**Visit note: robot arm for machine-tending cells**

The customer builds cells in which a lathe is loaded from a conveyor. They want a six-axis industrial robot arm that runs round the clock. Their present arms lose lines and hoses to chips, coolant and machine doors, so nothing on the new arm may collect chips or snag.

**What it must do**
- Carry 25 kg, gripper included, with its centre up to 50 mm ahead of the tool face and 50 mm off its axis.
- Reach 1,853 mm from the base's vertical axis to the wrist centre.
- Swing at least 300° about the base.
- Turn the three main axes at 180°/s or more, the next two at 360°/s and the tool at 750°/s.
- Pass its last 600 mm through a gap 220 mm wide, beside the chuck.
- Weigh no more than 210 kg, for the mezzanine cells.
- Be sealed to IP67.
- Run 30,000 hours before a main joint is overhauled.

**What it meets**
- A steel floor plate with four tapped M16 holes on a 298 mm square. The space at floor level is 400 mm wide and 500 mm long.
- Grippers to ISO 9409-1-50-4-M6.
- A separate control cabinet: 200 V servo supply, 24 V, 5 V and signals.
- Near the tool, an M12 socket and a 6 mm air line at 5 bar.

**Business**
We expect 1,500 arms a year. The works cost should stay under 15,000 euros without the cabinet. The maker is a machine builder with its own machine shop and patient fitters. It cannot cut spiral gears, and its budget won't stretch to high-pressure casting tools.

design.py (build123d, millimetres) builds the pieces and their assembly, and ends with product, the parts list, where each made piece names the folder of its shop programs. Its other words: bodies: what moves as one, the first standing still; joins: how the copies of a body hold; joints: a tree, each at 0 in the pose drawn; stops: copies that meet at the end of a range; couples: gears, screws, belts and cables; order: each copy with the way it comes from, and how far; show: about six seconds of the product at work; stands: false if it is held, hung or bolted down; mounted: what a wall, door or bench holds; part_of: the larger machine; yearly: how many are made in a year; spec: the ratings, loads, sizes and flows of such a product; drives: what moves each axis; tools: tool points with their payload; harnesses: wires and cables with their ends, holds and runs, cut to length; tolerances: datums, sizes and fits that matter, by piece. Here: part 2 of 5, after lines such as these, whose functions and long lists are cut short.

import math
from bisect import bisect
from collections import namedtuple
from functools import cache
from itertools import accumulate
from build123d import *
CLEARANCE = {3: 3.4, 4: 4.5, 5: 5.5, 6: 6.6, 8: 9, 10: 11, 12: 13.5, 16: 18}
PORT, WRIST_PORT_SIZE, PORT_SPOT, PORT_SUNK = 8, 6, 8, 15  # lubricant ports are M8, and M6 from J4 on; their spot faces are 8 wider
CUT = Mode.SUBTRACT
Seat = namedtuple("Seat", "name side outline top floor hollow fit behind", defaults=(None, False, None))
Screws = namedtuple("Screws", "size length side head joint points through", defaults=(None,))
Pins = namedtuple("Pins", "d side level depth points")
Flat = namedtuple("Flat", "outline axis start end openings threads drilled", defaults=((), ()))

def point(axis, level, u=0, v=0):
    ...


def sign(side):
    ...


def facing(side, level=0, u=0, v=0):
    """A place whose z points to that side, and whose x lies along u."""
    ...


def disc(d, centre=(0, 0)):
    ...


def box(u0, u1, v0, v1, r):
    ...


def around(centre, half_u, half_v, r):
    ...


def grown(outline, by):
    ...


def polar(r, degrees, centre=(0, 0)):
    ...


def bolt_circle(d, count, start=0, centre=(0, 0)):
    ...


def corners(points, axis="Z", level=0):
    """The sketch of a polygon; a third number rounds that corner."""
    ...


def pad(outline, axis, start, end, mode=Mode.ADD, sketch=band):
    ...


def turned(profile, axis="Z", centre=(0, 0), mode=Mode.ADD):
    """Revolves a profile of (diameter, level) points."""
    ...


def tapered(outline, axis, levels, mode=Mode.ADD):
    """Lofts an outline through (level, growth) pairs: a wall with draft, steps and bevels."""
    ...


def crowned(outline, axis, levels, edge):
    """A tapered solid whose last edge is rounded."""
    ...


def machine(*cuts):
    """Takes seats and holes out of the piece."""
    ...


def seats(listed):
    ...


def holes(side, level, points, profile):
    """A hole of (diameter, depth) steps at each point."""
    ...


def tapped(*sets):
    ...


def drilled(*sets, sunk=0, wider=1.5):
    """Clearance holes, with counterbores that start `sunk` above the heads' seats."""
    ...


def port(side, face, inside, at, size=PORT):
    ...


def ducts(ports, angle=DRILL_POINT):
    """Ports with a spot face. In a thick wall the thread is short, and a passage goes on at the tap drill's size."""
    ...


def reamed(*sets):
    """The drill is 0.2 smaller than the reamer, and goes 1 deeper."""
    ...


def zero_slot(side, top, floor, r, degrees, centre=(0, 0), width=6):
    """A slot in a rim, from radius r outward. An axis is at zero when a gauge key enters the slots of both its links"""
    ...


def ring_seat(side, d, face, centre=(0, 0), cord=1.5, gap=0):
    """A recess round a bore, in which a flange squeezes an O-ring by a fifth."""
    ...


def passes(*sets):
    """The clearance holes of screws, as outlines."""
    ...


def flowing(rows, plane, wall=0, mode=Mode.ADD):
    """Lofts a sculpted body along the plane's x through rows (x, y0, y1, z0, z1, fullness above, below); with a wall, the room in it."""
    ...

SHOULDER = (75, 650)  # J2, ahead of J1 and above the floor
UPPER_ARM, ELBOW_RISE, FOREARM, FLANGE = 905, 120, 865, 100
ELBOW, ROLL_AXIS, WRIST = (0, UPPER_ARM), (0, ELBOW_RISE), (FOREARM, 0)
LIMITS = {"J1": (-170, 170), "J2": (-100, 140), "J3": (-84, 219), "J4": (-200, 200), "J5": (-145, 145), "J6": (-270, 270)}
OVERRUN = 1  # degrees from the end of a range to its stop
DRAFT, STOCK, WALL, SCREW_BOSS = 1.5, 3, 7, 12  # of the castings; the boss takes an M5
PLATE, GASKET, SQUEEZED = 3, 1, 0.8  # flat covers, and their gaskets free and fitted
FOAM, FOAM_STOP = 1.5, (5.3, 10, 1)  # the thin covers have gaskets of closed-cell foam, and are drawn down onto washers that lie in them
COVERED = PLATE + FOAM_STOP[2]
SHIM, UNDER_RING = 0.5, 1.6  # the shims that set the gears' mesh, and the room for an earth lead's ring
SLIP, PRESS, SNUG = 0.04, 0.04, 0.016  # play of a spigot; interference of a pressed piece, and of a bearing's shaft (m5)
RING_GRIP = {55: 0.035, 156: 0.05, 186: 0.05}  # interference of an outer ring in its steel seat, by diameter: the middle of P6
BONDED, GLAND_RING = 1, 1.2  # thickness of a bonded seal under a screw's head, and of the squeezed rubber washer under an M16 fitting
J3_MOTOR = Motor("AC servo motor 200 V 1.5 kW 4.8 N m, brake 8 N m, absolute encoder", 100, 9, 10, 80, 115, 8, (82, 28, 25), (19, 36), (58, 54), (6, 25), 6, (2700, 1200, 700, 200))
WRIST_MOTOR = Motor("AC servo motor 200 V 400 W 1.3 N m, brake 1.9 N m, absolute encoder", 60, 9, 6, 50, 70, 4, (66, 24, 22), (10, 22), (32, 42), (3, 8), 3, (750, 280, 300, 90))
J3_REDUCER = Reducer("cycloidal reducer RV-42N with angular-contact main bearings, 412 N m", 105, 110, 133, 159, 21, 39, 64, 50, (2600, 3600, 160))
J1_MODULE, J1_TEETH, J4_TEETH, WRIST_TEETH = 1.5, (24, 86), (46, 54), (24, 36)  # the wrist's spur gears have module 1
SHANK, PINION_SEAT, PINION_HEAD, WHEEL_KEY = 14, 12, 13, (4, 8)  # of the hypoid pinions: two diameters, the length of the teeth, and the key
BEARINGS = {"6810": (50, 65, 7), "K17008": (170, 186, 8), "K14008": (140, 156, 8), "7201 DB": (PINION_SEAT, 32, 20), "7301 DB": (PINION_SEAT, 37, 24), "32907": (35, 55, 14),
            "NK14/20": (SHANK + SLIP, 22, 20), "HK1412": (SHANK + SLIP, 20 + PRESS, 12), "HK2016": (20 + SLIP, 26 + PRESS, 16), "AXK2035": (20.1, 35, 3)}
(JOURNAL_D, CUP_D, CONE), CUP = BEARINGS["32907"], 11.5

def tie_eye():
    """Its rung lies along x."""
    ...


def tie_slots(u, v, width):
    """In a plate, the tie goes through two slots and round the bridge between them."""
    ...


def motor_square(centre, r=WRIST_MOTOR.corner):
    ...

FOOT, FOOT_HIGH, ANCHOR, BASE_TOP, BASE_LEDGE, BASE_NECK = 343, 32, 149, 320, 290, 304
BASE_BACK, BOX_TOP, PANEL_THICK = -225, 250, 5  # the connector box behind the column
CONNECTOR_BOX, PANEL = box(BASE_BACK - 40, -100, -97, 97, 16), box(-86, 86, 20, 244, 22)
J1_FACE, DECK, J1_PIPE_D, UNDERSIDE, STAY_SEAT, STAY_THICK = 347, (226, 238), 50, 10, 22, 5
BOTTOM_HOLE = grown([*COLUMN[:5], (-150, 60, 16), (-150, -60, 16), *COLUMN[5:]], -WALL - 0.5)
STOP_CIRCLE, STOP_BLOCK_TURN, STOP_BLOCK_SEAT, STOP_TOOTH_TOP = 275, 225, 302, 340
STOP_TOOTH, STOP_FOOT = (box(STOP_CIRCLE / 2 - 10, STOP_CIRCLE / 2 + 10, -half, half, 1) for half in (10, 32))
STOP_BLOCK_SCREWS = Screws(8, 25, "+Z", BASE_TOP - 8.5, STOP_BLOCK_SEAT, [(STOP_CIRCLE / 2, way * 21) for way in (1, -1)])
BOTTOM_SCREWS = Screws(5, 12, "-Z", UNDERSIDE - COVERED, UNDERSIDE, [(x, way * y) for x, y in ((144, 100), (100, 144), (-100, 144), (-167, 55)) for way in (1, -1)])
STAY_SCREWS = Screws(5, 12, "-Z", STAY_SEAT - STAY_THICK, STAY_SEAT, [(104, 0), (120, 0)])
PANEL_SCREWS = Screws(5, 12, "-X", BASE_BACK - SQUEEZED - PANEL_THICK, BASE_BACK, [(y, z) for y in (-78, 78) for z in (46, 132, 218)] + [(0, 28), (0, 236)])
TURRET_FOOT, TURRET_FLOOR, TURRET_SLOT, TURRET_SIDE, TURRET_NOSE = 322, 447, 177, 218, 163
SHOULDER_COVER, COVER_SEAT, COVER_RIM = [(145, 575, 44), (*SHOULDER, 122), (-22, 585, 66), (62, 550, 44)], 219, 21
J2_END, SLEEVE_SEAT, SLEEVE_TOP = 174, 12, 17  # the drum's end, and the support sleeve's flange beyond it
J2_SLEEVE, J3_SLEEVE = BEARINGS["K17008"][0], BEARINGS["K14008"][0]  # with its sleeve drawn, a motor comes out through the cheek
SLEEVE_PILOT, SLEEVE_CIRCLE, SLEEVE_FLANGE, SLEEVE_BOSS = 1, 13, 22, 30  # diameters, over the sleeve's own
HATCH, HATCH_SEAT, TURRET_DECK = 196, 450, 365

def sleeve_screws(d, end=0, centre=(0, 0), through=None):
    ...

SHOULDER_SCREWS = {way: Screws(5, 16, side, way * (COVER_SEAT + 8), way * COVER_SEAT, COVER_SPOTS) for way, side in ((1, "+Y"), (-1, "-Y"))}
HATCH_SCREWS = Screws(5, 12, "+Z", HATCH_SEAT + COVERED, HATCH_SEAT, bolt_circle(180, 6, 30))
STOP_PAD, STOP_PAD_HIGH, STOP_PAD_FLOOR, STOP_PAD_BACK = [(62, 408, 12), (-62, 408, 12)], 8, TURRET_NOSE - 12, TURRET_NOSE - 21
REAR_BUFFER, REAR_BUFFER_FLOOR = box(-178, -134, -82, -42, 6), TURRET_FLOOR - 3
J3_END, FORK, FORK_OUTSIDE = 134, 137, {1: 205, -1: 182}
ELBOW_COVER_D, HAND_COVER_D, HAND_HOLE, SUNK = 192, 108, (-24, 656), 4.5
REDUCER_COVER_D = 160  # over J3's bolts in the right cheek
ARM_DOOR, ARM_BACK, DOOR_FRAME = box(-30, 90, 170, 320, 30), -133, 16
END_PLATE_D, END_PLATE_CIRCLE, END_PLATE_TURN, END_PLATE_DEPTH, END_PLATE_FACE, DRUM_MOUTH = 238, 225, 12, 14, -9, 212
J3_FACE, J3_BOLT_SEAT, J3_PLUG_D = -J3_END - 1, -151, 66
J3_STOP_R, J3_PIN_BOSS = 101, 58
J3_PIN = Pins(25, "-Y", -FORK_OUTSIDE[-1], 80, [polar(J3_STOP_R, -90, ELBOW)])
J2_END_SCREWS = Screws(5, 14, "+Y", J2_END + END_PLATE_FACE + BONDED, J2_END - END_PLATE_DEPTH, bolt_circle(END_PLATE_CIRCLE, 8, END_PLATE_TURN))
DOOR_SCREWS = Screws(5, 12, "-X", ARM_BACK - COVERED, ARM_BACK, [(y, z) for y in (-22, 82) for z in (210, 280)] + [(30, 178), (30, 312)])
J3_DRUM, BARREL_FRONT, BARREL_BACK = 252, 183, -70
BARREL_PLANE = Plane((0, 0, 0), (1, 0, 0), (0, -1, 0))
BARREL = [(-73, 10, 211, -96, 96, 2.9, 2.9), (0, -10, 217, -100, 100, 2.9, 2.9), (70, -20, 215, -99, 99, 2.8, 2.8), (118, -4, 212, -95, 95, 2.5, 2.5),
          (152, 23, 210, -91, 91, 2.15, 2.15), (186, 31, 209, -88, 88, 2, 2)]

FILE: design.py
ELBOW_SCOOP = [(130, -104, 20), (62, -90, 12), (0, 0, -92), (-108, -52, 12), (-150, -70, 20), (0, -160, 20)]
SCOOP_ROOT, DRUM_LEDGE = (212, 312), 104  # the scoop's wall is one with J3's hub between these angles, and with the end plate's ledge at this level
J4_PINION, J4_BOSS, J4_CAP_BORE = (146, 78), 120, 62
J4_BOSS_OUTLINE = [(100, -22, 20), (182, -29, -60), (*J4_PINION, 40), (40, 82, 44)]  # its front runs out into the drum in a cove
# J4's spur gears run in a closed case, which slides in from the drum with its motor, and is centred on the pinion's needle bearing
J4_MOTOR_AT, J4_MOTOR_FACE, J4_CASE_STEP, J4_CASE_TOP, J4_CASE_R, J4_SLIDE = polar(sum(J4_TEETH) / 2, 195, J4_PINION), 78, 86, 107.5, 33, (110, 196)
J4_CASE_SCREWS = Screws(5, 12, "+Y", J4_MOTOR_FACE + 4, J4_MOTOR_FACE, bolt_circle(40, 2, -90, J4_PINION))
J4_CASE_SOLE = [(*J4_CASE_SCREWS.points[0], 7), (*J4_PINION, 15), (*J4_CASE_SCREWS.points[1], 7)]
J4_NEEDLE, J4_CARTRIDGE_FLANGE = J4_MOTOR_FACE - 16, 3
J3_BUFFER_R, J3_BUFFER_ARC, J3_BUFFER_WIDE, J3_LUG_TOP = (85, 115), (4, 19), 31, -131  # the arc is in degrees from the pin's middle
J3_STOPS = [-90 - limit - way * OVERRUN for limit, way in zip(LIMITS["J3"], (-1, 1))]  # where the pin stands in the drum when it meets them
BARREL_BOSS = (12, 191)
J4_BEARING, J4_BULKHEAD = (163, 185), (130, 137)  # crossed-roller bearing, and the gear chamber's back wall
J3_SEAT, J3_MOTOR_FACE, J3_MOTOR_TURN = J3_FACE + J3_REDUCER.seat, -58, 131
REAR_COVER = [(66, 134, 22), (28, 150, 57), (-28, 150, 57), (-66, 134, 22)]
ELBOW_EYE = (-12, 0, 134)  # on a bar that is cast across the barrel

J3_CASE_SCREWS = Screws(6, 30, "-Y", J3_FACE + J3_REDUCER.lip, J3_SEAT, bolt_circle(147, 16))
J3_MOTOR_SCREWS = Screws(8, 20, "+Y", J3_MOTOR_FACE + J3_MOTOR.flange, J3_MOTOR_FACE, bolt_circle(J3_MOTOR.circle, 4, J3_MOTOR_TURN + 45), J3_MOTOR_FACE - 11)
J3_END_SCREWS = J2_END_SCREWS._replace(head=J3_END + END_PLATE_FACE + BONDED, joint=J3_END - END_PLATE_DEPTH)
J4_RING_SCREWS = Screws(5, 35, "+X", J4_BEARING[1] + 5, J4_BEARING[0], bolt_circle(148, 10, 18, ROLL_AXIS))
J4_CAP_SCREWS = Screws(3, 16, "+Y", J4_BOSS + 9, J4_BOSS, bolt_circle(70, 6, 0, J4_PINION))
REAR_SCREWS = Screws(5, 16, "-X", BARREL_BACK - 8, BARREL_BACK, [(76, 124), (52, 193), (-52, 193), (-76, 124), (0, 119.5)])
ELBOW_SCREWS = [J3_CASE_SCREWS, J3_MOTOR_SCREWS, J3_END_SCREWS, J4_RING_SCREWS, J4_CASE_SCREWS, J4_CAP_SCREWS, REAR_SCREWS]
J4_INLET = port("-Y", -89, -77, (143, ELBOW_RISE))
ELBOW_DUCTS = [port("-X", -125.5, -62, (-70, 0)), J4_INLET]  # the first is J3's grease outlet
J4_OUTLET = port("+Z", 205, 191, (148, 28), WRIST_PORT_SIZE)._replace(length=8)  # on top of the barrel, shut by a seal bolt
J4_CHAMBER_FRONT, J4_PORT_BOSS = 148, (9, 11)  # J4's ports are tapped in bosses that bridge the gear chamber's rim: half their width, and their depth
ELBOW_SEATS = [
    Seat("drum end", "-Y", disc(260), -J3_END - STOCK, -J3_END, disc(236)),
    zero_slot("-Y", -J3_END, 6 - J3_END, 122, 135, width=10),
    Seat("reducer seat", "-Y", disc(164), J3_SEAT - STOCK, J3_SEAT, disc(127)),
    Seat("reducer pilot", "-Y", disc(J3_REDUCER.body), J3_SEAT, J3_MOTOR_SCREWS.through, disc(74), True),
    Seat("motor pilot", "-Y", disc(J3_MOTOR.pilot), J3_MOTOR_SCREWS.through, J3_MOTOR_FACE + STOCK + 1, disc(74), True, J3_MOTOR_FACE),
    Seat("motor seat", "-Y", disc(138), J3_MOTOR_FACE + STOCK, J3_MOTOR_FACE, disc(J3_MOTOR.pilot)),
    Seat("drum end", "+Y", disc(260), J3_END + STOCK, J3_END, disc(230)),
    Seat("end plate recess", "+Y", disc(END_PLATE_D), J3_END, J3_END - END_PLATE_DEPTH, disc(DRUM_MOUTH), True),
    Seat("cap seat", "+Y", disc(78, J4_PINION), J3_END + STOCK, J4_BOSS, disc(56, J4_PINION)),
    Seat("cartridge bore", "+Y", disc(J4_CAP_BORE, J4_PINION), J4_BOSS, J4_CASE_TOP, disc(56, J4_PINION), True),
    ring_seat("+Y", J4_CAP_BORE, J4_BOSS, J4_PINION, 1),
    Seat("gear case seat", "+Y", grown([*J4_CASE_SOLE, J4_CASE_SOLE[1]], 1.2), J4_MOTOR_FACE + STOCK, J4_MOTOR_FACE),
    Seat("needle bearing seat", "+Y", disc(BEARINGS["NK14/20"][1] - 2 * SNUG, J4_PINION), J4_MOTOR_FACE, J4_NEEDLE, disc(17, J4_PINION), True),
    Seat("barrel face", "+X", disc(182, ROLL_AXIS), BARREL_FRONT + 2 * STOCK, BARREL_FRONT, disc(159, ROLL_AXIS)),
    Seat("bearing seat", "+X", disc(165, ROLL_AXIS), BARREL_FRONT, J4_BEARING[0], disc(134, ROLL_AXIS), True),
    ring_seat("+X", 165, BARREL_FRONT, ROLL_AXIS, gap=0.4),
    Seat("ring gear bore", "+X", disc(138, ROLL_AXIS), J4_BEARING[0], 151, disc(134, ROLL_AXIS)),
    Seat("seal seat", "+X", disc(55, ROLL_AXIS), J4_BULKHEAD[1], J4_BULKHEAD[1] - 7, disc(46, ROLL_AXIS), True),
    Seat("rear cover seat", "-X", box(-104, 104, 111, 220, 10), BARREL_BACK - STOCK, BARREL_BACK, grown(REAR_COVER, -15)),
]


@cache
def elbow_skin():
    end = J3_END + STOCK
    with BuildPart() as scoop:
        pad(ELBOW_SCOOP, "Y", -88, 95)
        fillet([edge for face in scoop.faces().filter_by(Axis.Y) for edge in face.edges()], 10)
    with BuildPart() as skin:
        turned([(0, -end), (J3_DRUM, -end), (J3_DRUM + 6, 0), (J3_DRUM, end), (0, end)], "Y")
        flowing(BARREL, BARREL_PLANE)
        fillet([e for e in skin.edges(Select.NEW) if e.center().X > BARREL_BACK], 20)
        add(scoop.part, mode=CUT)
        add(crowned(J4_BOSS_OUTLINE, "Y", [(-30, -13), (0, 2.6), (J4_BOSS + 2, 0)], 1.5))
        add(crowned(disc(22, BARREL_BOSS), "Y", [(30, 1.3), (74, 0)], 2))
    return skin.part


@cache
def elbow_room():
    wall = J3_MOTOR_FACE + STOCK
    with BuildPart() as room:
        flowing(BARREL, BARREL_PLANE, WALL)
        pad(box(BARREL_BACK + 14, J4_CHAMBER_FRONT, 0, 240, 5), "Y", -110, 110, Mode.INTERSECT)
        pad([(J4_BULKHEAD[0], -110), (J4_BULKHEAD[1], -110), (J4_BULKHEAD[1], 50), (160, 50), (160, 110), (J4_BULKHEAD[0], 110)], "Z", -10, 250, CUT, corners)
        pad(disc(J3_DRUM - 2 * WALL), "Y", -100, DRUM_LEDGE)
        pad(grown(ELBOW_SCOOP, WALL), "Y", -110, DRUM_LEDGE, CUT)
        pad([(0, 0), *(polar(150, angle) for angle in SCOOP_ROOT)], "Y", -110, wall, CUT, corners)
        turned([(0, -140), (J3_DRUM, -140), (J3_DRUM, -90), (176, -90), (160, wall), (0, wall)], "Y", mode=CUT)
        pad(disc(20, ELBOW_DUCTS[0].points[0]), "X", -J3_DRUM / 2, -70, CUT)
        turned([(0, -145), (239, -145), (238, J3_SEAT - STOCK, 6), (127, J3_SEAT - STOCK), (127, wall - 17), (74, wall - 17), (74, 103),
                (DRUM_MOUTH, 103), (DRUM_MOUTH, J3_END - 11), (232, J3_END - 11), (232, 145), (0, 145)], "Y")
        inside, start, stop = J3_BUFFER_R[0], J3_STOPS[0] + J3_BUFFER_ARC[1], J3_STOPS[1] - J3_BUFFER_ARC[1]
        pad([polar(inside, start), polar(124, start), polar(124, stop), polar(inside, stop)], "Y", J3_LUG_TOP, J3_SEAT, CUT, corners)
        pad(box(40, J4_BULKHEAD[0] + 0.5, 27, 98, 8), "Y", -38, J4_CASE_STEP)
        square, drawn = (motor_square(at, 6) for at in (J4_MOTOR_AT, polar(*J4_SLIDE, J4_MOTOR_AT)))
        way_in = [square[2], drawn[2], drawn[3], drawn[0], square[0]]
        pad(grown([*way_in, *J4_CASE_SOLE], 2), "Y", J4_MOTOR_FACE - 1.5, J4_CASE_STEP)
        pad(grown([*way_in, (*J4_PINION, J4_CASE_R)], 2.5), "Y", J4_CASE_STEP - 1, J4_CASE_TOP + 1.5)
        pad([*J4_CASE_SOLE, J4_CASE_SOLE[1]], "Y", J4_MOTOR_FACE - 2, J4_MOTOR_FACE + STOCK, CUT)
        turned([(0, 30), (17, 30), (17, J4_CASE_STEP), (56, J4_CASE_STEP), (56, J4_BOSS + 8), (0, J4_BOSS + 8)], "Y", J4_PINION)
        pad(disc(66, ROLL_AXIS), "X", J4_BULKHEAD[0] - 4, J4_BULKHEAD[1], CUT)
        for duct in (J4_INLET, J4_OUTLET):
            (half, deep), across, out = J4_PORT_BOSS, duct.points[0][1], sign(duct.side)
            pad(box(J4_BULKHEAD[1] - 3, J4_CHAMBER_FRONT + 3, across - half, across + half, 2), duct.side, duct.joint - out * deep, duct.joint + out * WALL, CUT)
        turned([(0, 115), (46, 115), (46, J4_BULKHEAD[1]), (134, J4_BULKHEAD[1], 5), (134, J4_BEARING[0] + STOCK), (159, J4_BEARING[0] + STOCK), (159, 195), (0, 195)], "X", ROLL_AXIS)
        pad(disc(9, J4_CASE_SCREWS.points[1]), "Y", 60, J4_MOTOR_FACE - 2, CUT)
        pad(grown(REAR_COVER, -15), "X", BARREL_BACK - 10, BARREL_BACK + 20)
        tapered(disc(12, (ELBOW_EYE[0] + 2, ELBOW_EYE[2])), "Y", [(-110, 2), (-4, 0)], CUT)
        add(Pos(ELBOW_EYE) * tie_eye(), mode=CUT)
    return room.part


def make_elbow_housing():
    with BuildPart() as housing:
        add(elbow_skin())
        add(elbow_room(), mode=CUT)
        machine(seats(ELBOW_SEATS), tapped(*ELBOW_SCREWS), ducts([*ELBOW_DUCTS, J4_OUTLET]))
    return housing.part


# ---------------------------------------------------------------- forearm
FOREARM_ROOT, ROOT_D, ROOT_WALL, FOREARM_HALF, FOREARM_SIDE, FOREARM_RIM = 198, 168, 215, 56, 71, 11
PRONG_GAP, PRONG_ROOT, PRONG_FLOOR, FOREARM_BELLY = 43, 745, 46.5, 1.5  # the belly is the draft toward the parting
FOREARM_OUTLINE = [(*WRIST, FOREARM_HALF), (340, FOREARM_HALF + 300, -300), (240, 28, 34), (240, -28, 34), (340, -FOREARM_HALF - 300, -300)]
FOREARM_WINDOW = [(*WRIST, FOREARM_HALF - FOREARM_RIM), *box(370, 400, FOREARM_RIM - FOREARM_HALF, FOREARM_HALF - FOREARM_RIM, 12)[2:]]
ROOT_WINDOW, J5_BEARING, DRIVE_PAD, FOREARM_EYE = box(228, 330, -43, 43, 14), (47, 47 + CONE), 12, (356, -5.5, 0)
# A web between the two motors carries the shear from the drives' pad to the side walls at the root. Through its window go J6's cables, and a hand for the tool's lines
FOREARM_WEB, WEB_ENDS, WEB_WINDOW = 5, (356, 660), box(330, 452, -20, 34, 14)
# J5's taper bearings stand face to face, so that each prong takes the thrust of its own gears and the wrist is a strut between the two.
# Each cup sits in a steel holder: its pilot, the levels of its flange, and the angle at which that is notched for the pinion
HOLDER_PILOT, HOLDER_FLANGE, HOLDER_TURN = 60, (56.5, 60), 215
GEAR_CHAMBER = 92  # machined, 2 mm clear of the ring gear all round
# A wall across each prong bears the nose of the pinion's tube in a saddle. Two rubber blocks round the tube fill the saddle, and keep the grease off the motors
WRIST_PINION, PINION_TIP, GEAR_WALL, TUBE_NOSE, TUBE_NECK, NECK = (59, -21), FOREARM - 27, (790, 806), 24, 18, (795, 803)
WINDOW_HALF = FOREARM_HALF - FOREARM_RIM
MOTOR_WINDOW, TUBE_WINDOW = box(370, PRONG_ROOT - 8, -WINDOW_HALF, WINDOW_HALF, 8), box(700, GEAR_WALL[0], -34, 34, 6)
GEAR_WINDOW = [FOREARM_WINDOW[0], *box(GEAR_WALL[1], FOREARM, -WINDOW_HALF, WINDOW_HALF, 6)[2:]]
RIM_ROW, GEAR_CASE_FOOT_TOP = FOREARM_HALF - FOREARM_RIM / 2, DRIVE_PAD + 22

ROOT_SCREWS, ROOT_DOWEL = Screws(6, 30, "+X", ROOT_WALL, FOREARM_ROOT, bolt_circle(66, 9)), Pins(6, "-X", FOREARM_ROOT, 9, [(-33, 0)])
NOSE_COVER_SCREWS = Screws(4, 12, "+Y", FOREARM_SIDE + 4, FOREARM_SIDE, [p for way in (1, -1) for p in (polar(RIM_ROW, way * 35, WRIST), *((x, way * RIM_ROW) for x in (826, 787, 713)))])
HEEL_COVER_SCREWS = Screws(4, 20, "+Y", FOREARM_SIDE + 12, FOREARM_SIDE, [p for way in (1, -1) for p in (*((x, way * RIM_ROW) for x in (640, 502, 486, 359)), (296, way * 52), (216, way * 42))])
# A dowel sets each drive along the forearm, and takes its pinion's thrust
GEAR_CASE_SCREWS = Screws(6, 35, "+Y", GEAR_CASE_FOOT_TOP, DRIVE_PAD, [(676, 5), (664, 22), (696, -37), (717, -37), (717, 20)])
GEAR_CASE_DOWEL = Pins(10, "+Y", DRIVE_PAD, 12, [(680, WRIST_PINION[1])])
HOLDER_SCREWS = Screws(4, 10, "+Y", HOLDER_FLANGE[1], HOLDER_FLANGE[0], bolt_circle(76, 10, HOLDER_TURN, WRIST)[1:])
FOREARM_EARTH = Screws(5, 10, "+Y", 35 + UNDER_RING, 35, [(410, -35)])
PRONG_DUCTS = [port("+Z", FOREARM_HALF - 1, WINDOW_HALF - 1, (845, way * 62), WRIST_PORT_SIZE) for way in (1, -1)]  # grease outlets of J5 and J6


def opposite(screws):
    """The same screws on the forearm's right side, half a turn about its axis."""
    return screws._replace(side="-Y", head=-screws.head, joint=-screws.joint, points=[(x, -z) for x, z in screws.points])


FOREARM_SCREWS = [FOREARM_EARTH, *(s for left in (NOSE_COVER_SCREWS, HEEL_COVER_SCREWS, GEAR_CASE_SCREWS, HOLDER_SCREWS) for s in (left, opposite(left)))]
FOREARM_DOWELS = [GEAR_CASE_DOWEL, GEAR_CASE_DOWEL._replace(side="-Y", level=-DRIVE_PAD, points=[(x, -z) for x, z in GEAR_CASE_DOWEL.points])]
FOREARM_SEATS = [
    *(seat for way, side in ((1, "+Y"), (-1, "-Y")) for seat in (
        Seat("cover seat", side, box(204, 935, -85, 85, 32), way * (FOREARM_SIDE + STOCK), way * FOREARM_SIDE),
        Seat("drive pad", side, box(650, 728.5, -44.5, 44.5, 6), way * (DRIVE_PAD + 2), way * DRIVE_PAD),
        Seat("room for the gear case", side, around((666, way * (14 - GEAR_CHAMBER / 2)), 70, 14, 7), way * FOREARM_SIDE, way * 49),
        Seat("gear chamber", side, disc(GEAR_CHAMBER, WRIST), way * FOREARM_SIDE, way * HOLDER_FLANGE[0], disc(44, WRIST)),
        Seat("holder pilot", side, disc(HOLDER_PILOT, WRIST), way * HOLDER_FLANGE[0], way * J5_BEARING[0], disc(44, WRIST), True),
        Seat("seal seat", side, disc(50, WRIST), way * J5_BEARING[0], way * (PRONG_GAP - 1), disc(44, WRIST), True),
        Seat("tube saddle", side, around((805, way * WRIST_PINION[1]), 24, (TUBE_NOSE + SLIP) / 2, 8), way * FOREARM_SIDE, way * (WRIST_PINION[0] - TUBE_NOSE / 2)),
        Seat("room for the pinion", side, around((PINION_TIP - 9, way * WRIST_PINION[1]), 12, 9, 4), way * (HOLDER_FLANGE[0] + 2), way * (WRIST_PINION[0] - 9)))),
    Seat("earth boss", "+Y", disc(19, FOREARM_EARTH.points[0]), FOREARM_EARTH.joint + 2, FOREARM_EARTH.joint),
    zero_slot("+Z", FOREARM_HALF + 1, FOREARM_HALF - 4, 0, 90, (FOREARM, -52)),
    *(Seat("fork", side, box(PRONG_ROOT, 945, -PRONG_GAP, PRONG_GAP, 16), way * (FOREARM_HALF + 2), -way, box(PRONG_ROOT + STOCK, 970, STOCK - PRONG_GAP, PRONG_GAP - STOCK, 14))
      for way, side in ((1, "+Z"), (-1, "-Z"))),
    Seat("root face", "-X", disc(ROOT_D + 8), FOREARM_ROOT - STOCK, FOREARM_ROOT, disc(42)),
    Seat("root pilot", "-X", disc(48), FOREARM_ROOT, ROOT_WALL + STOCK + 1, disc(42), True),
    Seat("dowel slot", "-X", [(ROOT_DOWEL.points[0][0] + way / 2, 0, (ROOT_DOWEL.d + SNUG) / 2) for way in (1, -1)], FOREARM_ROOT, FOREARM_ROOT + ROOT_DOWEL.depth),
    Seat("bolt seat", "-X", disc(80), ROOT_WALL + STOCK, ROOT_WALL, disc(48)),
    zero_slot("-X", FOREARM_ROOT, FOREARM_ROOT + 6, 80, 144),
]


@cache
def forearm_skin():
    side = FOREARM_SIDE + STOCK
    with BuildPart() as skin:
        turned([(0, FOREARM_ROOT - STOCK), (ROOT_D, FOREARM_ROOT - STOCK), (ROOT_D, 218, 60), (108, 335), (0, 335)], "X")
        for way in (1, -1):
            pad([(202, way * 90), (204, way * side), (400, way * side), (400, way * 90)], "Z", -90, 90, CUT, corners)
        tapered(FOREARM_OUTLINE, "Y", [(-side, 0), (0, FOREARM_BELLY), (side, 0)])
        pad(box(PRONG_ROOT + STOCK, 970, STOCK - PRONG_GAP, PRONG_GAP - STOCK, 14), "Z", -70, 70, CUT)
    return skin.part


@cache
def forearm_room():
    with BuildPart() as room:
        for window in (ROOT_WINDOW, MOTOR_WINDOW, TUBE_WINDOW, GEAR_WINDOW):
            pad(window, "Y", -80, 80)
        pad(box(-52, 52, -51, 51, 6), "X", ROOT_WALL + STOCK, PRONG_ROOT - 8)
        pad(box(*WEB_ENDS, -9, 9, 2), "Z", -70, 70, CUT)
        for way in (1, -1):
            pad(around((way * (FOREARM_WEB / 2 + 15), 0), 15, 51, 4), "X", WEB_ENDS[0] - 1, WEB_ENDS[1] + 1)
        pad(WEB_WINDOW, "Y", -10, 10)
        pad(box(PRONG_ROOT - 8, 970, -PRONG_FLOOR, PRONG_FLOOR, 10), "Z", -70, 70, CUT)
        pad(box(656, 726, -DRIVE_PAD - 2, DRIVE_PAD + 2, 2), "Z", -70, 70, CUT)
        pad([(*WRIST, 50), *box(GEAR_WALL[1] - 4, FOREARM, -50, 50, 2)[2:]], "Y", -HOLDER_FLANGE[0] - 2, HOLDER_FLANGE[0] + 2, CUT)
        for way in (1, -1):
            pad(around((GEAR_WALL[1], -way * 26), 12, 24, 4), "Y", way * PRONG_GAP, way * 80, CUT)
        pad(disc(44, WRIST), "Y", -60, 60)
        x, z = FOREARM_EARTH.points[0]
        for outline in (disc(SCREW_BOSS, (x, z)), [(x, z, WALL / 2), (x, -FOREARM_HALF, WALL / 2 + 1)]):  # the earth boss and its rib
            pad(outline, "Y", FOREARM_EARTH.joint - 16, FOREARM_EARTH.joint + 2, CUT)
        pad(disc(42), "X", FOREARM_ROOT - 10, ROOT_WALL + 10)
        pad(disc(12, (FOREARM_EYE[0] + 2, FOREARM_EYE[1])), "Z", -70, 70, CUT)
        add(Plane(FOREARM_EYE, (1, 0, 0), (0, -1, 0)) * tie_eye(), mode=CUT)
    return room.part


def make_forearm():
    with BuildPart() as forearm:
        add(forearm_skin())
        add(forearm_room(), mode=CUT)
        machine(seats(FOREARM_SEATS), tapped(*FOREARM_SCREWS), ducts(PRONG_DUCTS), drilled(ROOT_SCREWS), reamed(*FOREARM_DOWELS))
    return forearm.part


# ---------------------------------------------------------------- wrist body
WRIST_DRUM, WRIST_SIDE, WRIST_NOSE, WRIST_NOSE_D, WRIST_ROOM = 96, 42, 52, 84, 33
SEAL_TRACK, JOURNAL_COLLAR, COLLAR_SEAT, WRIST_PILOT = 40, 46, 36, 65
J5_HUB, RING_GEAR_BACK = J5_BEARING[1] + SHIM, 73
J6_RING_SCREWS = Screws(4, 45, "+X", 88, WRIST_NOSE, bolt_circle(75, 12, 15))
J5_RING_SCREWS = Screws(6, 40, "+Y", RING_GEAR_BACK - 6, WRIST_SIDE - 2, bolt_circle(24, 6), 25)
PIN, GEAR_PINS = 4, bolt_circle(27, 2, 90)  # spring pins that share the torque with the bolts of J5's ring gear and J6's bevel wheel
WRIST_DUCT = port("-X", 1 - WRIST_DRUM / 2, 10 - WRIST_DRUM / 2, (0, 0), WRIST_PORT_SIZE)  # the bevel gears' grease inlet
WRIST_SEATS = [
    Seat("nose", "+X", disc(92), WRIST_NOSE + 2, WRIST_NOSE, disc(60)),
    Seat("pilot", "+X", disc(WRIST_PILOT), WRIST_NOSE, 21, disc(60), True),
    ring_seat("+X", WRIST_PILOT, WRIST_NOSE),
    *(Seat("side", side, box(-55, 80, -55, 55, 32), way * (WRIST_SIDE + 2), way * WRIST_SIDE) for way, side in ((1, "+Y"), (-1, "-Y"))),
    Seat("journal recess", "+Y", disc(SEAL_TRACK), WRIST_SIDE, J5_RING_SCREWS.joint, None, True),
    Seat("journal bore", "-Y", disc(JOURNAL_D - SNUG), -WRIST_SIDE, 1 - WRIST_ROOM, None, True, -COLLAR_SEAT),
    Seat("collar seat", "-Y", disc(JOURNAL_COLLAR + 2), -WRIST_ROOM, -COLLAR_SEAT, disc(JOURNAL_D - 1)),
    zero_slot("-Y", -WRIST_SIDE, 6 - WRIST_SIDE, 43, 90),
]
KEY_HOLE = 11  # for the bevel pinion's screw and its key


@cache
def wrist_skin():
    side = WRIST_SIDE + 2
    with BuildPart() as skin:
        turned([(0, -side), (WRIST_DRUM - 2, -side), (WRIST_DRUM, 0), (WRIST_DRUM - 2, side), (0, side)], "Y")
        pad(disc(WRIST_NOSE_D - 0.5), "X", 0, WRIST_NOSE + 2)
    return skin.part


@cache
def wrist_room():
    with BuildPart() as room:
        pad(disc(WRIST_DRUM - 18), "Y", -WRIST_ROOM, WRIST_ROOM)
        fillet(room.edges().filter_by(GeomType.CIRCLE), 5)
        pad(disc(60), "X", 0, WRIST_NOSE + 10)
        tapered(disc(36), "Y", [(J5_RING_SCREWS.through, 0), (WRIST_ROOM + 1, 2)], CUT)
    return room.part


def make_wrist_body():
    with BuildPart() as wrist:
        add(wrist_skin())
        add(wrist_room(), mode=CUT)
        machine(seats(WRIST_SEATS), tapped(J6_RING_SCREWS, J5_RING_SCREWS), ducts([WRIST_DUCT]))
        for hole in (disc(KEY_HOLE), *(disc(PIN, spot) for spot in GEAR_PINS)):
            pad(hole, "Y", WRIST_SIDE, J5_RING_SCREWS.through, CUT)
    return wrist.part


# ---------------------------------------------------------------- cast covers
BULKHEAD = 16  # the tool socket and the air couplings are M16 x 1.5

SHOULDER_CROWN, SHOULDER_PORT = 237, (-23, 581)
REAR_CROWN = -100
COVER_NOSE, COVER_HEEL, COVER_SKIN, COVER_RAMP, WRIST_PORT = 78, 87.5, 4, (672, 706), (897, 18)
HOOD, HOOD_TOP, HOOD_POCKET = box(378, 474, -18, 52, 7), 99.5, box(433, 490, -13, 47, 6)
# The tool's socket and air coupling stand in a sealed well under the hood. It has room for an angled M12 plug (IEC 61076-2-101: 15 across, 30 high, 35 long)
# that points forward; cable and hose leave through two channels in the hood's seal
WELL_AT, WELL_FLOOR, WELL_BOTTOM, HOOD_PAD = (428, 15), 54.5, 46.5, 74.5
WELL, TOOL_SOCKET, TOOL_AIR, TOOL_SEAT = around(WELL_AT, 38, 21, 7), (406, 7.5), (434, 22.5), WELL_FLOOR + GLAND_RING
COUPLING_BOX = around(WELL_AT, 47, 26, 8)
WELL_SCREWS = Screws(4, 35, "-Y", WELL_BOTTOM, HOOD_PAD, [corner[:2] for corner in around(WELL_AT, 42.5, 13, 0)])
WELL_SEATS = [Seat("coupling box seat", "-Y", grown(COUPLING_BOX, 2), HOOD_PAD - 1.5, HOOD_PAD), Seat("window", "-Y", WELL, HOOD_PAD, COVER_HEEL + 0.3)]
HOOD_SCREWS = Screws(4, 16, "+Y", HOOD_TOP - 3, COVER_HEEL, [(x, z) for x in (387, 426) for z in (-11, 45)])
CLIP_HOLES = Screws(4, 6, "+Y", COVER_HEEL, COVER_HEEL, [(486, -12), (486, 39), (373, -22)])  # for the clips of the tool's lines

SHOULDER_PORTS = {way: port(side, way * SHOULDER_CROWN, way * (SHOULDER_CROWN - PORT), SHOULDER_PORT) for way, side in ((1, "+Y"), (-1, "-Y"))}  # for the leak test
SHOULDER_SUNK, REAR_SUNK, FOREARM_SUNK, HOOD_SUNK = {"sunk": 10, "wider": 6.5}, {"sunk": 23}, {"sunk": 6, "wider": 1}, {"sunk": 3}
FOREARM_PORT = port("+Y", COVER_NOSE + 2, COVER_NOSE - COVER_SKIN, WRIST_PORT, WRIST_PORT_SIZE)
TOOL_PORTS = [port("+Y", WELL_FLOOR, WELL_BOTTOM, at, BULKHEAD) for at in (TOOL_SOCKET, TOOL_AIR)]


def shoulder_cover_casting(way, stock=0):
    seat = COVER_SEAT + SQUEEZED
    with BuildPart() as cover:
        add(crowned(SHOULDER_COVER, "Y", [(way * (seat - stock), stock * 0.05), (way * (seat + 8), -0.4), (way * SHOULDER_CROWN, -26)], 40))
        tapered(SHOULDER_COVER, "Y", [(way * (seat - 3), -COVER_RIM + 1), (way * (seat + 7), -COVER_RIM), (way * (SHOULDER_CROWN - 4), -34)], CUT)
        tapered(disc(2 * PORT, SHOULDER_PORT), "Y", [(SHOULDER_PORTS[way].through, 0), (way * (SHOULDER_CROWN - 3), 1)])
    return cover.part


def make_left_shoulder_cover():
    with BuildPart() as cover:
        add(shoulder_cover_casting(1))
        machine(drilled(SHOULDER_SCREWS[1], **SHOULDER_SUNK), tapped(SHOULDER_PORTS[1]))
    return cover.part


def make_right_shoulder_cover():
    with BuildPart() as cover:
        mirror(make_left_shoulder_cover(), Plane.XZ)
    return cover.part


def rear_cover_casting(stock=0):
    seat = BARREL_BACK - SQUEEZED
    with BuildPart() as cover:
        add(crowned(REAR_COVER, "X", [(seat + stock, stock * 0.05), (seat - 8, -0.4), (REAR_CROWN, -13)], 8))
        add(crowned(REAR_COVER, "X", [(seat + 3, -14), (REAR_CROWN + 4, -18)], 3), mode=CUT)
    return cover.part


def make_elbow_rear_cover():
    with BuildPart() as cover:
        add(rear_cover_casting())
        machine(drilled(REAR_SCREWS, **REAR_SUNK))
    return cover.part


def forearm_cover_casting(stock=0):
    seat = FOREARM_SIDE + SQUEEZED

    def ramp(inset):
        start, end = (x - inset / 2 for x in COVER_RAMP)
        slope = (COVER_HEEL - COVER_NOSE) / (end - start)
        pad([(start - 10, COVER_HEEL + 10 * slope - inset), (end, COVER_NOSE - inset, 40), (950, COVER_NOSE - inset), (950, 99), (start - 10, 99)], "Z", -80, 80, CUT, corners)

    with BuildPart() as hollow:
        add(crowned([FOREARM_WINDOW[0], *box(228, 260, -WINDOW_HALF, WINDOW_HALF, 14)[2:]], "Y", [(seat - 3, 0.8), (COVER_HEEL - COVER_SKIN, 0)], 2))
        ramp(COVER_SKIN)
        tapered(box(366, 493, -28, 60, 6), "Y", [(WELL_SEATS[0].top, 0), (COVER_HEEL, 2)], CUT)
        tapered(box(*GEAR_WALL, -60, 60, 5), "Y", [(seat - 4, -3), (COVER_NOSE, -2)], CUT)
    with BuildPart() as cover:
        add(crowned(FOREARM_OUTLINE, "Y", [(seat - stock, stock * 0.035), (COVER_HEEL, -0.035 * (COVER_HEEL - seat))], 4))
        ramp(0)
        tapered(disc(14, WRIST_PORT), "Y", [(COVER_NOSE - 1, 1.5), (FOREARM_PORT.joint, 0)])
        add(hollow.part, mode=CUT)
    return cover.part


def make_right_forearm_cover():
    with BuildPart() as cover:
        add(forearm_cover_casting())
        machine(drilled(NOSE_COVER_SCREWS, HEEL_COVER_SCREWS, **FOREARM_SUNK), tapped(FOREARM_PORT))
    return cover.part


def make_left_forearm_cover():
    with BuildPart() as cover:
        add(make_right_forearm_cover())
        machine(seats(WELL_SEATS), tapped(HOOD_SCREWS, WELL_SCREWS, CLIP_HOLES))
    return cover.part


HOOD_SEATS = [Seat(f"room for the tool's {name}", "-Y", outline, COVER_HEEL, HOOD_TOP - 3.4) for name, outline in (("lines", HOOD_POCKET), ("plug", WELL))]
WELL_POCKET = Seat("well", "+Y", WELL, HOOD_PAD - SQUEEZED, WELL_FLOOR)


def make_coupling_box():
    with BuildPart() as cup:
        pad(COUPLING_BOX, "Y", WELL_BOTTOM, WELL_POCKET.top)
        machine(seats([WELL_POCKET]), tapped(*TOOL_PORTS), drilled(WELL_SCREWS))
    return cup.part


def make_hood_seal():
    with BuildPart() as seal:
        tapered(box(467, 481, -12.8, 46.8, 2), "Y", [(COVER_HEEL, 0), (COVER_HEEL + 10, -0.2)])
        for _, z in (TOOL_SOCKET, TOOL_AIR):
            pad([(COVER_HEEL + 5.6, z, 2.8), (COVER_HEEL + 14, z, 3)], "X", 460, 490, CUT)
    return seal.part


def make_tool_hood():
    with BuildPart() as hood:
        pad(HOOD, "Y", COVER_HEEL, HOOD_TOP)
        machine(seats(HOOD_SEATS), drilled(HOOD_SCREWS, **HOOD_SUNK))
    return hood.part


# ---------------------------------------------------------------- wrist drive, the same on both sides of the forearm
WRIST_MOTOR_FACE, GEAR_CASE_FRONT, WRIST_MOTOR_TURN, GEAR_CASE_TOE = 610, 653, 135, 725
WRIST_MOTOR_AT = polar(sum(WRIST_TEETH) / 2, WRIST_MOTOR_TURN, WRIST_PINION)
PINION_BEARINGS, PINION_TUBE, HOUSING_PILOT, CLAMP_RING = (638, 638 + BEARINGS["7301 DB"][2]), (669, 819), 42, 4  # the pilot goes in with sealant

WRIST_MOTOR_SCREWS = Screws(4, 12, "-X", WRIST_MOTOR_FACE - WRIST_MOTOR.flange, WRIST_MOTOR_FACE, bolt_circle(WRIST_MOTOR.circle, 4, 45, WRIST_MOTOR_AT)[:3])
PINION_HOUSING_SCREWS = Screws(4, 20, "+X", GEAR_CASE_FRONT + 11, GEAR_CASE_FRONT, bolt_circle(50, 4, 45, WRIST_PINION))
GEAR_CASE = [*around(WRIST_PINION, 23, 23, 5.5)[:2], *motor_square(WRIST_MOTOR_AT, 6)[1:3], (WRIST_MOTOR_AT[0] - 26, WRIST_PINION[1] - 19, 4)]
PINION_FLANGE = [(*spot, 4.5) for spot in PINION_HOUSING_SCREWS.points]
GEAR_CASE_FOOT = box(DRIVE_PAD, GEAR_CASE_FOOT_TOP, -43, 29, 1)
GEAR_CASE_SEATS = [
    Seat("motor pilot", "-X", disc(WRIST_MOTOR.pilot, WRIST_MOTOR_AT), WRIST_MOTOR_FACE, WRIST_MOTOR_FACE + 3.5, None, True),
    ring_seat("-X", WRIST_MOTOR.pilot, WRIST_MOTOR_FACE, WRIST_MOTOR_AT),
    Seat("motor gear pocket", "-X", disc(29, WRIST_MOTOR_AT), WRIST_MOTOR_FACE + 3.5, WRIST_MOTOR_FACE + 28),
    Seat("housing pilot", "+X", disc(HOUSING_PILOT, WRIST_PINION), GEAR_CASE_FRONT, PINION_BEARINGS[0] - CLAMP_RING, None, True),
    Seat("wheel pocket", "+X", disc(39, WRIST_PINION), PINION_BEARINGS[0] - CLAMP_RING, WRIST_MOTOR_FACE + 10),
    Seat("nut pocket", "+X", disc(23, WRIST_PINION), WRIST_MOTOR_FACE + 10, WRIST_MOTOR_FACE + 4.5),
]
FOOT_DOWEL = GEAR_CASE_DOWEL._replace(level=GEAR_CASE_FOOT_TOP, depth=GEAR_CASE_FOOT_TOP - DRIVE_PAD + 1)


@cache
def make_wrist_gear_case():
    with BuildPart() as case:
        pad(GEAR_CASE, "X", WRIST_MOTOR_FACE, GEAR_CASE_FRONT)
        pad(GEAR_CASE_FOOT, "X", GEAR_CASE_FRONT, GEAR_CASE_TOE)
        machine(seats(GEAR_CASE_SEATS), tapped(WRIST_MOTOR_SCREWS, PINION_HOUSING_SCREWS), drilled(GEAR_CASE_SCREWS), reamed(FOOT_DOWEL))
    return case.part


# ---------------------------------------------------------------- J4's gear case and the stops
J4_MOTOR_SCREWS = Screws(4, 12, "-Y", J4_MOTOR_FACE - WRIST_MOTOR.flange, J4_MOTOR_FACE, bolt_circle(WRIST_MOTOR.circle, 4, 45, J4_MOTOR_AT)[1:])
J4_CASE = [*motor_square(J4_MOTOR_AT, 6)[2:], motor_square(J4_MOTOR_AT, 6)[0], (*J4_PINION, J4_CASE_R)]
J4_CASE_UNDER, J4_CASE_BORE, J4_CASE_FLOOR = [*J4_CASE[:3], *J4_CASE_SOLE], 58, J4_CASE_STEP + 2
J4_CASE_SEATS = [
    Seat("motor pilot", "-Y", disc(WRIST_MOTOR.pilot, J4_MOTOR_AT), J4_MOTOR_FACE, J4_MOTOR_FACE + 23.5, None, True),
    ring_seat("-Y", WRIST_MOTOR.pilot, J4_MOTOR_FACE, J4_MOTOR_AT),
    Seat("room for the gear's screw", "-Y", disc(18, J4_MOTOR_AT), J4_MOTOR_FACE + 23.5, J4_CASE_TOP - 1.8),
    Seat("centring bore", "-Y", disc(BEARINGS["NK14/20"][1], J4_PINION), J4_MOTOR_FACE, J4_CASE_FLOOR + 4, None, True, J4_CASE_FLOOR),
    ring_seat("-Y", BEARINGS["NK14/20"][1], J4_MOTOR_FACE, J4_PINION),
    Seat("wheel pocket", "+Y", disc(J4_CASE_BORE, J4_PINION), J4_CASE_TOP, J4_CASE_FLOOR, None, True),
]
J4_CASE_HOLES = J4_CASE_SCREWS._replace(head=J4_CASE_SCREWS.head - BONDED)  # the heads lie in the grease, on bonded seals
J4_CASE_SUNK = J4_CASE_FLOOR - J4_CASE_HOLES.head


def make_j4_gear_case():
    with BuildPart() as case:
        pad(J4_CASE_UNDER, "Y", J4_MOTOR_FACE, J4_CASE_STEP)
        pad(J4_CASE, "Y", J4_CASE_STEP, J4_CASE_TOP)
        machine(seats(J4_CASE_SEATS), tapped(J4_MOTOR_SCREWS), drilled(J4_CASE_HOLES, sunk=J4_CASE_SUNK))
    return case.part


def make_j1_stop_block():
    with BuildPart() as block:
        pad(STOP_FOOT, "Z", STOP_BLOCK_SEAT, BASE_TOP)
        pad(STOP_TOOTH, "Z", BASE_TOP, STOP_TOOTH_TOP)
        machine(drilled(STOP_BLOCK_SCREWS, sunk=BASE_TOP - STOP_BLOCK_SCREWS.head))
    return block.part


def make_stop_pad():
    return crowned(STOP_PAD, "X", [(STOP_PAD_FLOOR, 0.4), (TURRET_NOSE + STOP_PAD_HIGH, -0.5)], 2.5)


def make_j2_buffer():
    """Its top lies as the upper arm's striker does when they meet."""
    striker = Pos(point("Y", 0, *SHOULDER)) * Rot(0, LIMITS["J2"][0] - OVERRUN, 0) * facing("-X", ARM_BACK)
    with BuildPart() as wedge:
        tapered(REAR_BUFFER, "Z", [(REAR_BUFFER_FLOOR, 0), (REAR_BUFFER_FLOOR + 40, -3)])
        split(bisect_by=Plane(striker))
    return wedge.part


@cache
def make_j3_buffer():
    """Its front is hollowed to cradle the pin."""
    (inside, outside), (front, back), half = J3_BUFFER_R, J3_BUFFER_ARC, J3_BUFFER_WIDE / 2
    with BuildPart() as buffer:
        pad([(*polar(r, angle), 1) for r, angle in ((inside, front), (outside, front), (outside, back), (inside, back))], "Y", -half, half, sketch=corners)
        pad(disc(J3_PIN.d + 3, (J3_STOP_R, -1.5)), "Y", -half, half, CUT)
    return buffer.part


# ---------------------------------------------------------------- flat pieces
# Heavy-duty bulkhead housings of sizes 6B and 16B: place, length of the 35 mm cut-out, and spacing of the holes along it
SOCKETS = {"Signal socket": ((46, 189), 48, 70), "Power socket": ((46, 91.5), 82, 103)}
BATTERY_AT, AIR_INLET, EARTH_STUD, BOARD_AT, BOARD_OUTLINE = (-30, 176), (12, 55), (15, 138), (-30, 91), box(-30, 30, -42, 42, 2)
BOARD_HOLES, BOARD_THICK = [(u, v) for u in (-26, 26) for v in (-38, 38)], 1.6
PANEL_IN, PANEL_OUT = BASE_BACK - SQUEEZED, PANEL_SCREWS.head
BOARD_LEVEL, AIR_SEAT = PANEL_IN + 10, PANEL_OUT - GLAND_RING
SOCKET_HOLES = {name: Screws(4, 10, "+Z", 5, 0, [(u, v) for u in (-16, 16) for v in (-span / 2, span / 2)]) for name, (_, _, span) in SOCKETS.items()}
BATTERY_HOLES = Screws(5, 12, "+Z", 7, 0, [(u, v) for u in (-24, 24) for v in (-36, 36)])


def on_panel(screws, place):
    return screws._replace(side="-X", head=PANEL_OUT - screws.head, joint=PANEL_OUT, points=[(place[0] + u, place[1] + v) for u, v in screws.points], through=PANEL_IN)


SOCKET_SCREWS, BATTERY_SCREWS = [on_panel(SOCKET_HOLES[name], SOCKETS[name][0]) for name in SOCKETS], on_panel(BATTERY_HOLES, BATTERY_AT)
STANDOFFS, EARTH_SCREW = on_panel(Screws(3, 10, "+Z", BONDED, 0, BOARD_HOLES), BOARD_AT)._replace(joint=PANEL_IN), on_panel(Screws(4, 12, "+Z", BONDED, 0, [(0, 0)]), EARTH_STUD)
BOARD_SCREWS = Screws(3, 6, "+X", BOARD_LEVEL + BOARD_THICK, BOARD_LEVEL, STANDOFFS.points)
ELBOW_PORT, CLINCH_HOLE = Screws(6, 8, "+Z", COVERED, COVERED, [(0, -71)]), 8.7  # for the leak test; its thread is a clinch nut's
TIE_AHEAD, TIE_REACH, BRACKET_SPOTS = 12, 100, sleeve_screws(J2_SLEEVE).points[4:]  # from the joint's axis to the tie on its bracket
J4_GEAR_SCREWS = Screws(5, 35, "-X", J4_BEARING[0] - 4, J4_BEARING[1], bolt_circle(97, 10), FOREARM_ROOT)


def lid(outline, screws, openings=(), threads=(), thick=PLATE):
    """A flat cover under its screws."""
    return Flat(outline, screws.side[1], screws.head - sign(screws.side) * thick, screws.head, [*passes(screws), *openings], threads)


def foam_gasket(outline, land, screws):
    """Its cover squeezes it by a third, down to the washers."""
    return Flat(outline, screws.side[1], screws.joint, screws.joint + sign(screws.side) * FOAM, [*(disc(FOAM_STOP[1], p) for p in screws.points), grown(outline, -land)])


def gasket(outline, land, *screws, openings=None):
    """A gasket on the face that the screws go into; the cover squeezes it by a fifth."""
    first = screws[0]
    return Flat(outline, first.side[1], first.joint, first.joint + sign(first.side) * GASKET, [*passes(*screws), *(openings or [grown(outline, -land)])])


def round_screws(d):
    return Screws(5, 12, "+Z", COVERED, 0, bolt_circle(d - 16, 4, 45))


FLATS = {
    "Bottom plate": lid(grown(BOTTOM_HOLE, 16), BOTTOM_SCREWS),
    "Connector panel": lid(PANEL, PANEL_SCREWS, [*(around(spot, 17.5, cut / 2, 3) for spot, cut, _ in SOCKETS.values()), around(BATTERY_AT, 30, 30, 14), disc(BULKHEAD + 0.3, AIR_INLET)],
                           [*SOCKET_SCREWS, BATTERY_SCREWS, EARTH_SCREW], PANEL_THICK)._replace(drilled=[STANDOFFS]),
    "Turret hatch": lid(disc(HATCH), HATCH_SCREWS),
    "Arm door": lid(ARM_DOOR, DOOR_SCREWS),
    "Elbow cover": lid(disc(ELBOW_COVER_D), round_screws(ELBOW_COVER_D), [disc(CLINCH_HOLE, ELBOW_PORT.points[0])]),
    "Reducer cover": lid(disc(REDUCER_COVER_D), round_screws(REDUCER_COVER_D)),
    "Hand hole cover": lid(disc(HAND_COVER_D), round_screws(HAND_COVER_D)),
    "J4 shim": Flat(disc(113), "Z", J4_BEARING[0] - SHIM, J4_BEARING[0], [disc(80.4), *passes(J4_GEAR_SCREWS)]),
    "Tie bracket": Flat([*((TIE_AHEAD + u, -TIE_REACH - 6, 5) for u in (-9, 9)), (TIE_AHEAD + 22, -98, -8), (*BRACKET_SPOTS[1], 7), (*BRACKET_SPOTS[0], 7), (TIE_AHEAD - 22, -98, -8)],
                        "Y", 0, PLATE, [*(disc(CLEARANCE[4], spot) for spot in BRACKET_SPOTS), *tie_slots(TIE_AHEAD, -TIE_REACH, 4)]),
    "Bottom gasket": foam_gasket(grown(BOTTOM_HOLE, 16), 16, BOTTOM_SCREWS),
    "Panel gasket": gasket(PANEL, 16, PANEL_SCREWS),
    "Hatch gasket": foam_gasket(disc(HATCH), 17, HATCH_SCREWS),
    "Door gasket": foam_gasket(ARM_DOOR, 16, DOOR_SCREWS),
    "Shoulder gasket": gasket(SHOULDER_COVER, COVER_RIM, SHOULDER_SCREWS[1]),
    "Elbow gasket": foam_gasket(disc(ELBOW_COVER_D), 16, round_screws(ELBOW_COVER_D)),
    "Reducer gasket": foam_gasket(disc(REDUCER_COVER_D), 16, round_screws(REDUCER_COVER_D)),
    "Hand hole gasket": foam_gasket(disc(HAND_COVER_D), 16, round_screws(HAND_COVER_D)),
    "Rear gasket": gasket(REAR_COVER, 15, REAR_SCREWS),
    "Forearm gasket": gasket(FOREARM_OUTLINE, 0, NOSE_COVER_SCREWS, HEEL_COVER_SCREWS,
                             openings=[[(*WRIST, GEAR_CHAMBER / 2), *GEAR_WINDOW[1:]], [*box(700, GEAR_WALL[0], -WINDOW_HALF, WINDOW_HALF, 8)[:2], *MOTOR_WINDOW[2:]], ROOT_WINDOW]),
    "Well gasket": gasket(COUPLING_BOX, 0, WELL_SCREWS, openings=[WELL]),
}


@cache
def flat(name):
    piece = FLATS[name]
    with BuildPart() as plate:
        pad(piece.outline, piece.axis, piece.start, piece.end)
        if piece.openings:
            machine([pad(opening, piece.axis, piece.start, piece.end, Mode.PRIVATE) for opening in piece.openings], tapped(*piece.threads), drilled(*piece.drilled))
    return plate.part


def make_bottom_plate():
    return flat("Bottom plate")


def make_connector_panel():
    return flat("Connector panel")


def make_turret_hatch():
    return flat("Turret hatch")


def make_arm_door():
    return flat("Arm door")


def make_elbow_cover():
    return flat("Elbow cover")


def make_reducer_cover():
    return flat("Reducer cover")


def make_hand_hole_cover():
    return flat("Hand hole cover")


def make_j4_shim():
    return flat("J4 shim")


def make_tie_bracket():
    return flat("Tie bracket")


def make_bottom_gasket():
    return flat("Bottom gasket")


def make_panel_gasket():
    return flat("Panel gasket")


def make_hatch_gasket():
    return flat("Hatch gasket")


def make_door_gasket():
    return flat("Door gasket")


def make_shoulder_gasket():
    return flat("Shoulder gasket")


def make_elbow_gasket():
    return flat("Elbow gasket")


def make_reducer_gasket():
    return flat("Reducer gasket")


def make_hand_hole_gasket():
    return flat("Hand hole gasket")


def make_rear_gasket():
    return flat("Rear gasket")


def make_forearm_gasket():
    return flat("Forearm gasket")


def make_well_gasket():
    return flat("Well gasket")


STAY_WIDTH, STAY_X, STAY_END, STAY_TOP, STAY_TIE = 36, 14, 128, 135, 115
STAY_SLOTS = tie_slots(0, STAY_TIE, 6)


def make_cable_stay():
    low = STAY_SEAT - STAY_THICK
    with BuildPart() as stay:
        pad([(STAY_END, low), (STAY_END, STAY_SEAT), (STAY_X + STAY_THICK, STAY_SEAT, STAY_THICK), (STAY_X + STAY_THICK, STAY_TOP), (STAY_X, STAY_TOP), (STAY_X, low, 2 * STAY_THICK)],
            "Y", -STAY_WIDTH / 2, STAY_WIDTH / 2, sketch=corners)
        machine(drilled(STAY_SCREWS), [pad(slot, "X", STAY_X, STAY_X + STAY_THICK, Mode.PRIVATE) for slot in STAY_SLOTS])
    return stay.part


def make_encoder_board():
    with BuildPart() as board:
        pad(BOARD_OUTLINE, "Z", 0, BOARD_THICK)
        machine(holes("+Z", BOARD_THICK, BOARD_HOLES, [(3.2, 0), (3.2, BOARD_THICK)]))
    return board.part


# ---------------------------------------------------------------- turned pieces, each about its own z
# profile: (diameter, z). tapped and drilled: screw sets. seats: what is milled. pins: reamed holes. groove: diameter and ends. sunk: depth of the counterbores.
# track: diameter and ends of what a lip seal runs on; it is hardened, and plunge-ground free of lead.
Round = namedtuple("Round", "profile tapped drilled seats pins groove sunk wider track", defaults=((), (), (), (), None, 0, 1.5, None))
FLANGE_D, FLANGE_CIRCLE, FLANGE_RECESS, FLANGE_DOWEL = 63, 50, 31.5, 6  # ISO 9409-1-50-4-M6
CENTRE_GEAR, SUPPORT_BEARING, END_WASHER, J1_PIPE_TRACK = (DECK[1] + 10, DECK[1] + 24), -17, 1.5, 48
# J5 and J6 each turn in two taper bearings. Picked shims set the meshes and J6's preload; the picked length of the seal sleeve springs J5's prongs 0.3 mm apart, for 1 kN.
J6_BEARINGS, JOURNAL_THREAD, CUP_SEAT = (36, 66), (JOURNAL_D, 1), CUP_D - RING_GRIP[CUP_D]
BEVEL_BACKS, BEVEL_WEB, STEM_END, THRUST = (29, J6_BEARINGS[0] - SHIM), 27, 16.5, BEARINGS["AXK2035"][2]
CROSS_ENDS = (BEVEL_BACKS[0] + THRUST, RING_GEAR_BACK - 4 - THRUST)  # of the hollow journal, between the thrust bearings of J6's ring gear and bevel pinion
# Along a hypoid pinion from its collar: where shim, bearings, spacer, wheel and nut begin
Stack = namedtuple("Stack", "shim bearings spacer wheel nut")
J4_STACK, WRIST_STACK, J4_COLLAR, PINION_NUT = Stack(10.5, 11, 8.5, 0, 31), Stack(0, SHIM, 24.5, 30.5, 40.5), J4_CASE_FLOOR + 0.5, (PINION_SEAT, 18, 6)
J4_CUP, J4_CAP_TOP = J4_COLLAR + J4_STACK.bearings - J4_BOSS, 12.5  # from the cap's seat


def ends(size, length, side, head, joint, d=0, count=1, start=0, through=None):
    """Screws on a circle in an end face, or one in its middle."""
    return Screws(size, length, side, head, joint, bolt_circle(d, count, start), through)


def keyseat(width, start, end, shaft):
    """DIN 6885, on the side of +x."""
    return Seat("keyseat", "+X", [(0, start + width / 2, width / 2), (0, end - width / 2, width / 2)], shaft / 2, shaft / 2 - 0.6 * width)


def about_z(screws, centre=(0, 0)):
    """A set of screws, for a piece that is built along z."""
    return screws._replace(side=screws.side[0] + "Z", points=[(u - centre[0], v - centre[1]) for u, v in screws.points])


def ring_groove(bore, middle):
    """For an O-ring of 1.5 mm that seals in a bore."""
    return bore - 2.4, middle - 1, middle + 1


def centring_plug(reducer, screws, centre, seat, d, flange):
    """It centres the reducer's output in the cheek, and is the washer of its bolts. Only its flange bears; its O-ring seals in the reducer's pilot."""
    back, face = screws.head, screws.joint
    return Round([(0, back), (flange, back), (flange, seat), (d - SLIP, seat), (d - SLIP, face - 1), (reducer.pilot - SLIP, face - 1), (reducer.pilot - SLIP, face + 5), (0, face + 5)],
                 [port("-Z", back, face + 5, (0, 0))], [about_z(screws, centre)._replace(joint=seat)], groove=ring_groove(reducer.pilot, face + 2.5))


def end_plate(d):
    """It closes a drum, and holds the thin-section bearing and the lip seal that run on the sleeve. It is steel, and grows with the bearing when warm."""
    seat, back, rim = d + 16 - RING_GRIP[d + 16], -END_PLATE_DEPTH, END_PLATE_D - SLIP
    return Round([(d + 10, -20), (d + 26, -20), (d + 26, back), (END_PLATE_D - 4, back), (END_PLATE_D - 4, back + 1.2), (rim, back + 1.2), (rim, END_PLATE_FACE), (d + 28, END_PLATE_FACE), (d + 24, 0),
                  (seat, 0), (seat, SUPPORT_BEARING), (d + 10, SUPPORT_BEARING)], drilled=[ends(5, 14, "+Z", END_PLATE_FACE, back, END_PLATE_CIRCLE, 8, -END_PLATE_TURN)])


def sleeve(d):
    pilot, flange = d + SLEEVE_PILOT - SLIP, d + SLEEVE_FLANGE
    return Round([(d - 6, -18), (d, -18), (d, 2), (pilot, 3), (pilot, SLEEVE_SEAT), (flange, SLEEVE_SEAT), (flange, SLEEVE_TOP), (d - 2, SLEEVE_TOP), (d - 10, SLEEVE_SEAT),
                  (d - 10, -15)], drilled=[about_z(sleeve_screws(d))], track=(d, -18, 2))


J4_PIPE_SCREWS, J4_PIPE_END = ends(4, 10, "-X", J4_BEARING[0] + 1, J4_BEARING[0] + 4, 56, 4, 45), J4_BULKHEAD[0] - 6
J4_PIPE_PILOT, J4_PIPE_NOSE = 42, J4_PIPE_SCREWS.joint + 5  # the pipe's spigot centres it in the hub, and the O-ring round it seals inside the screws
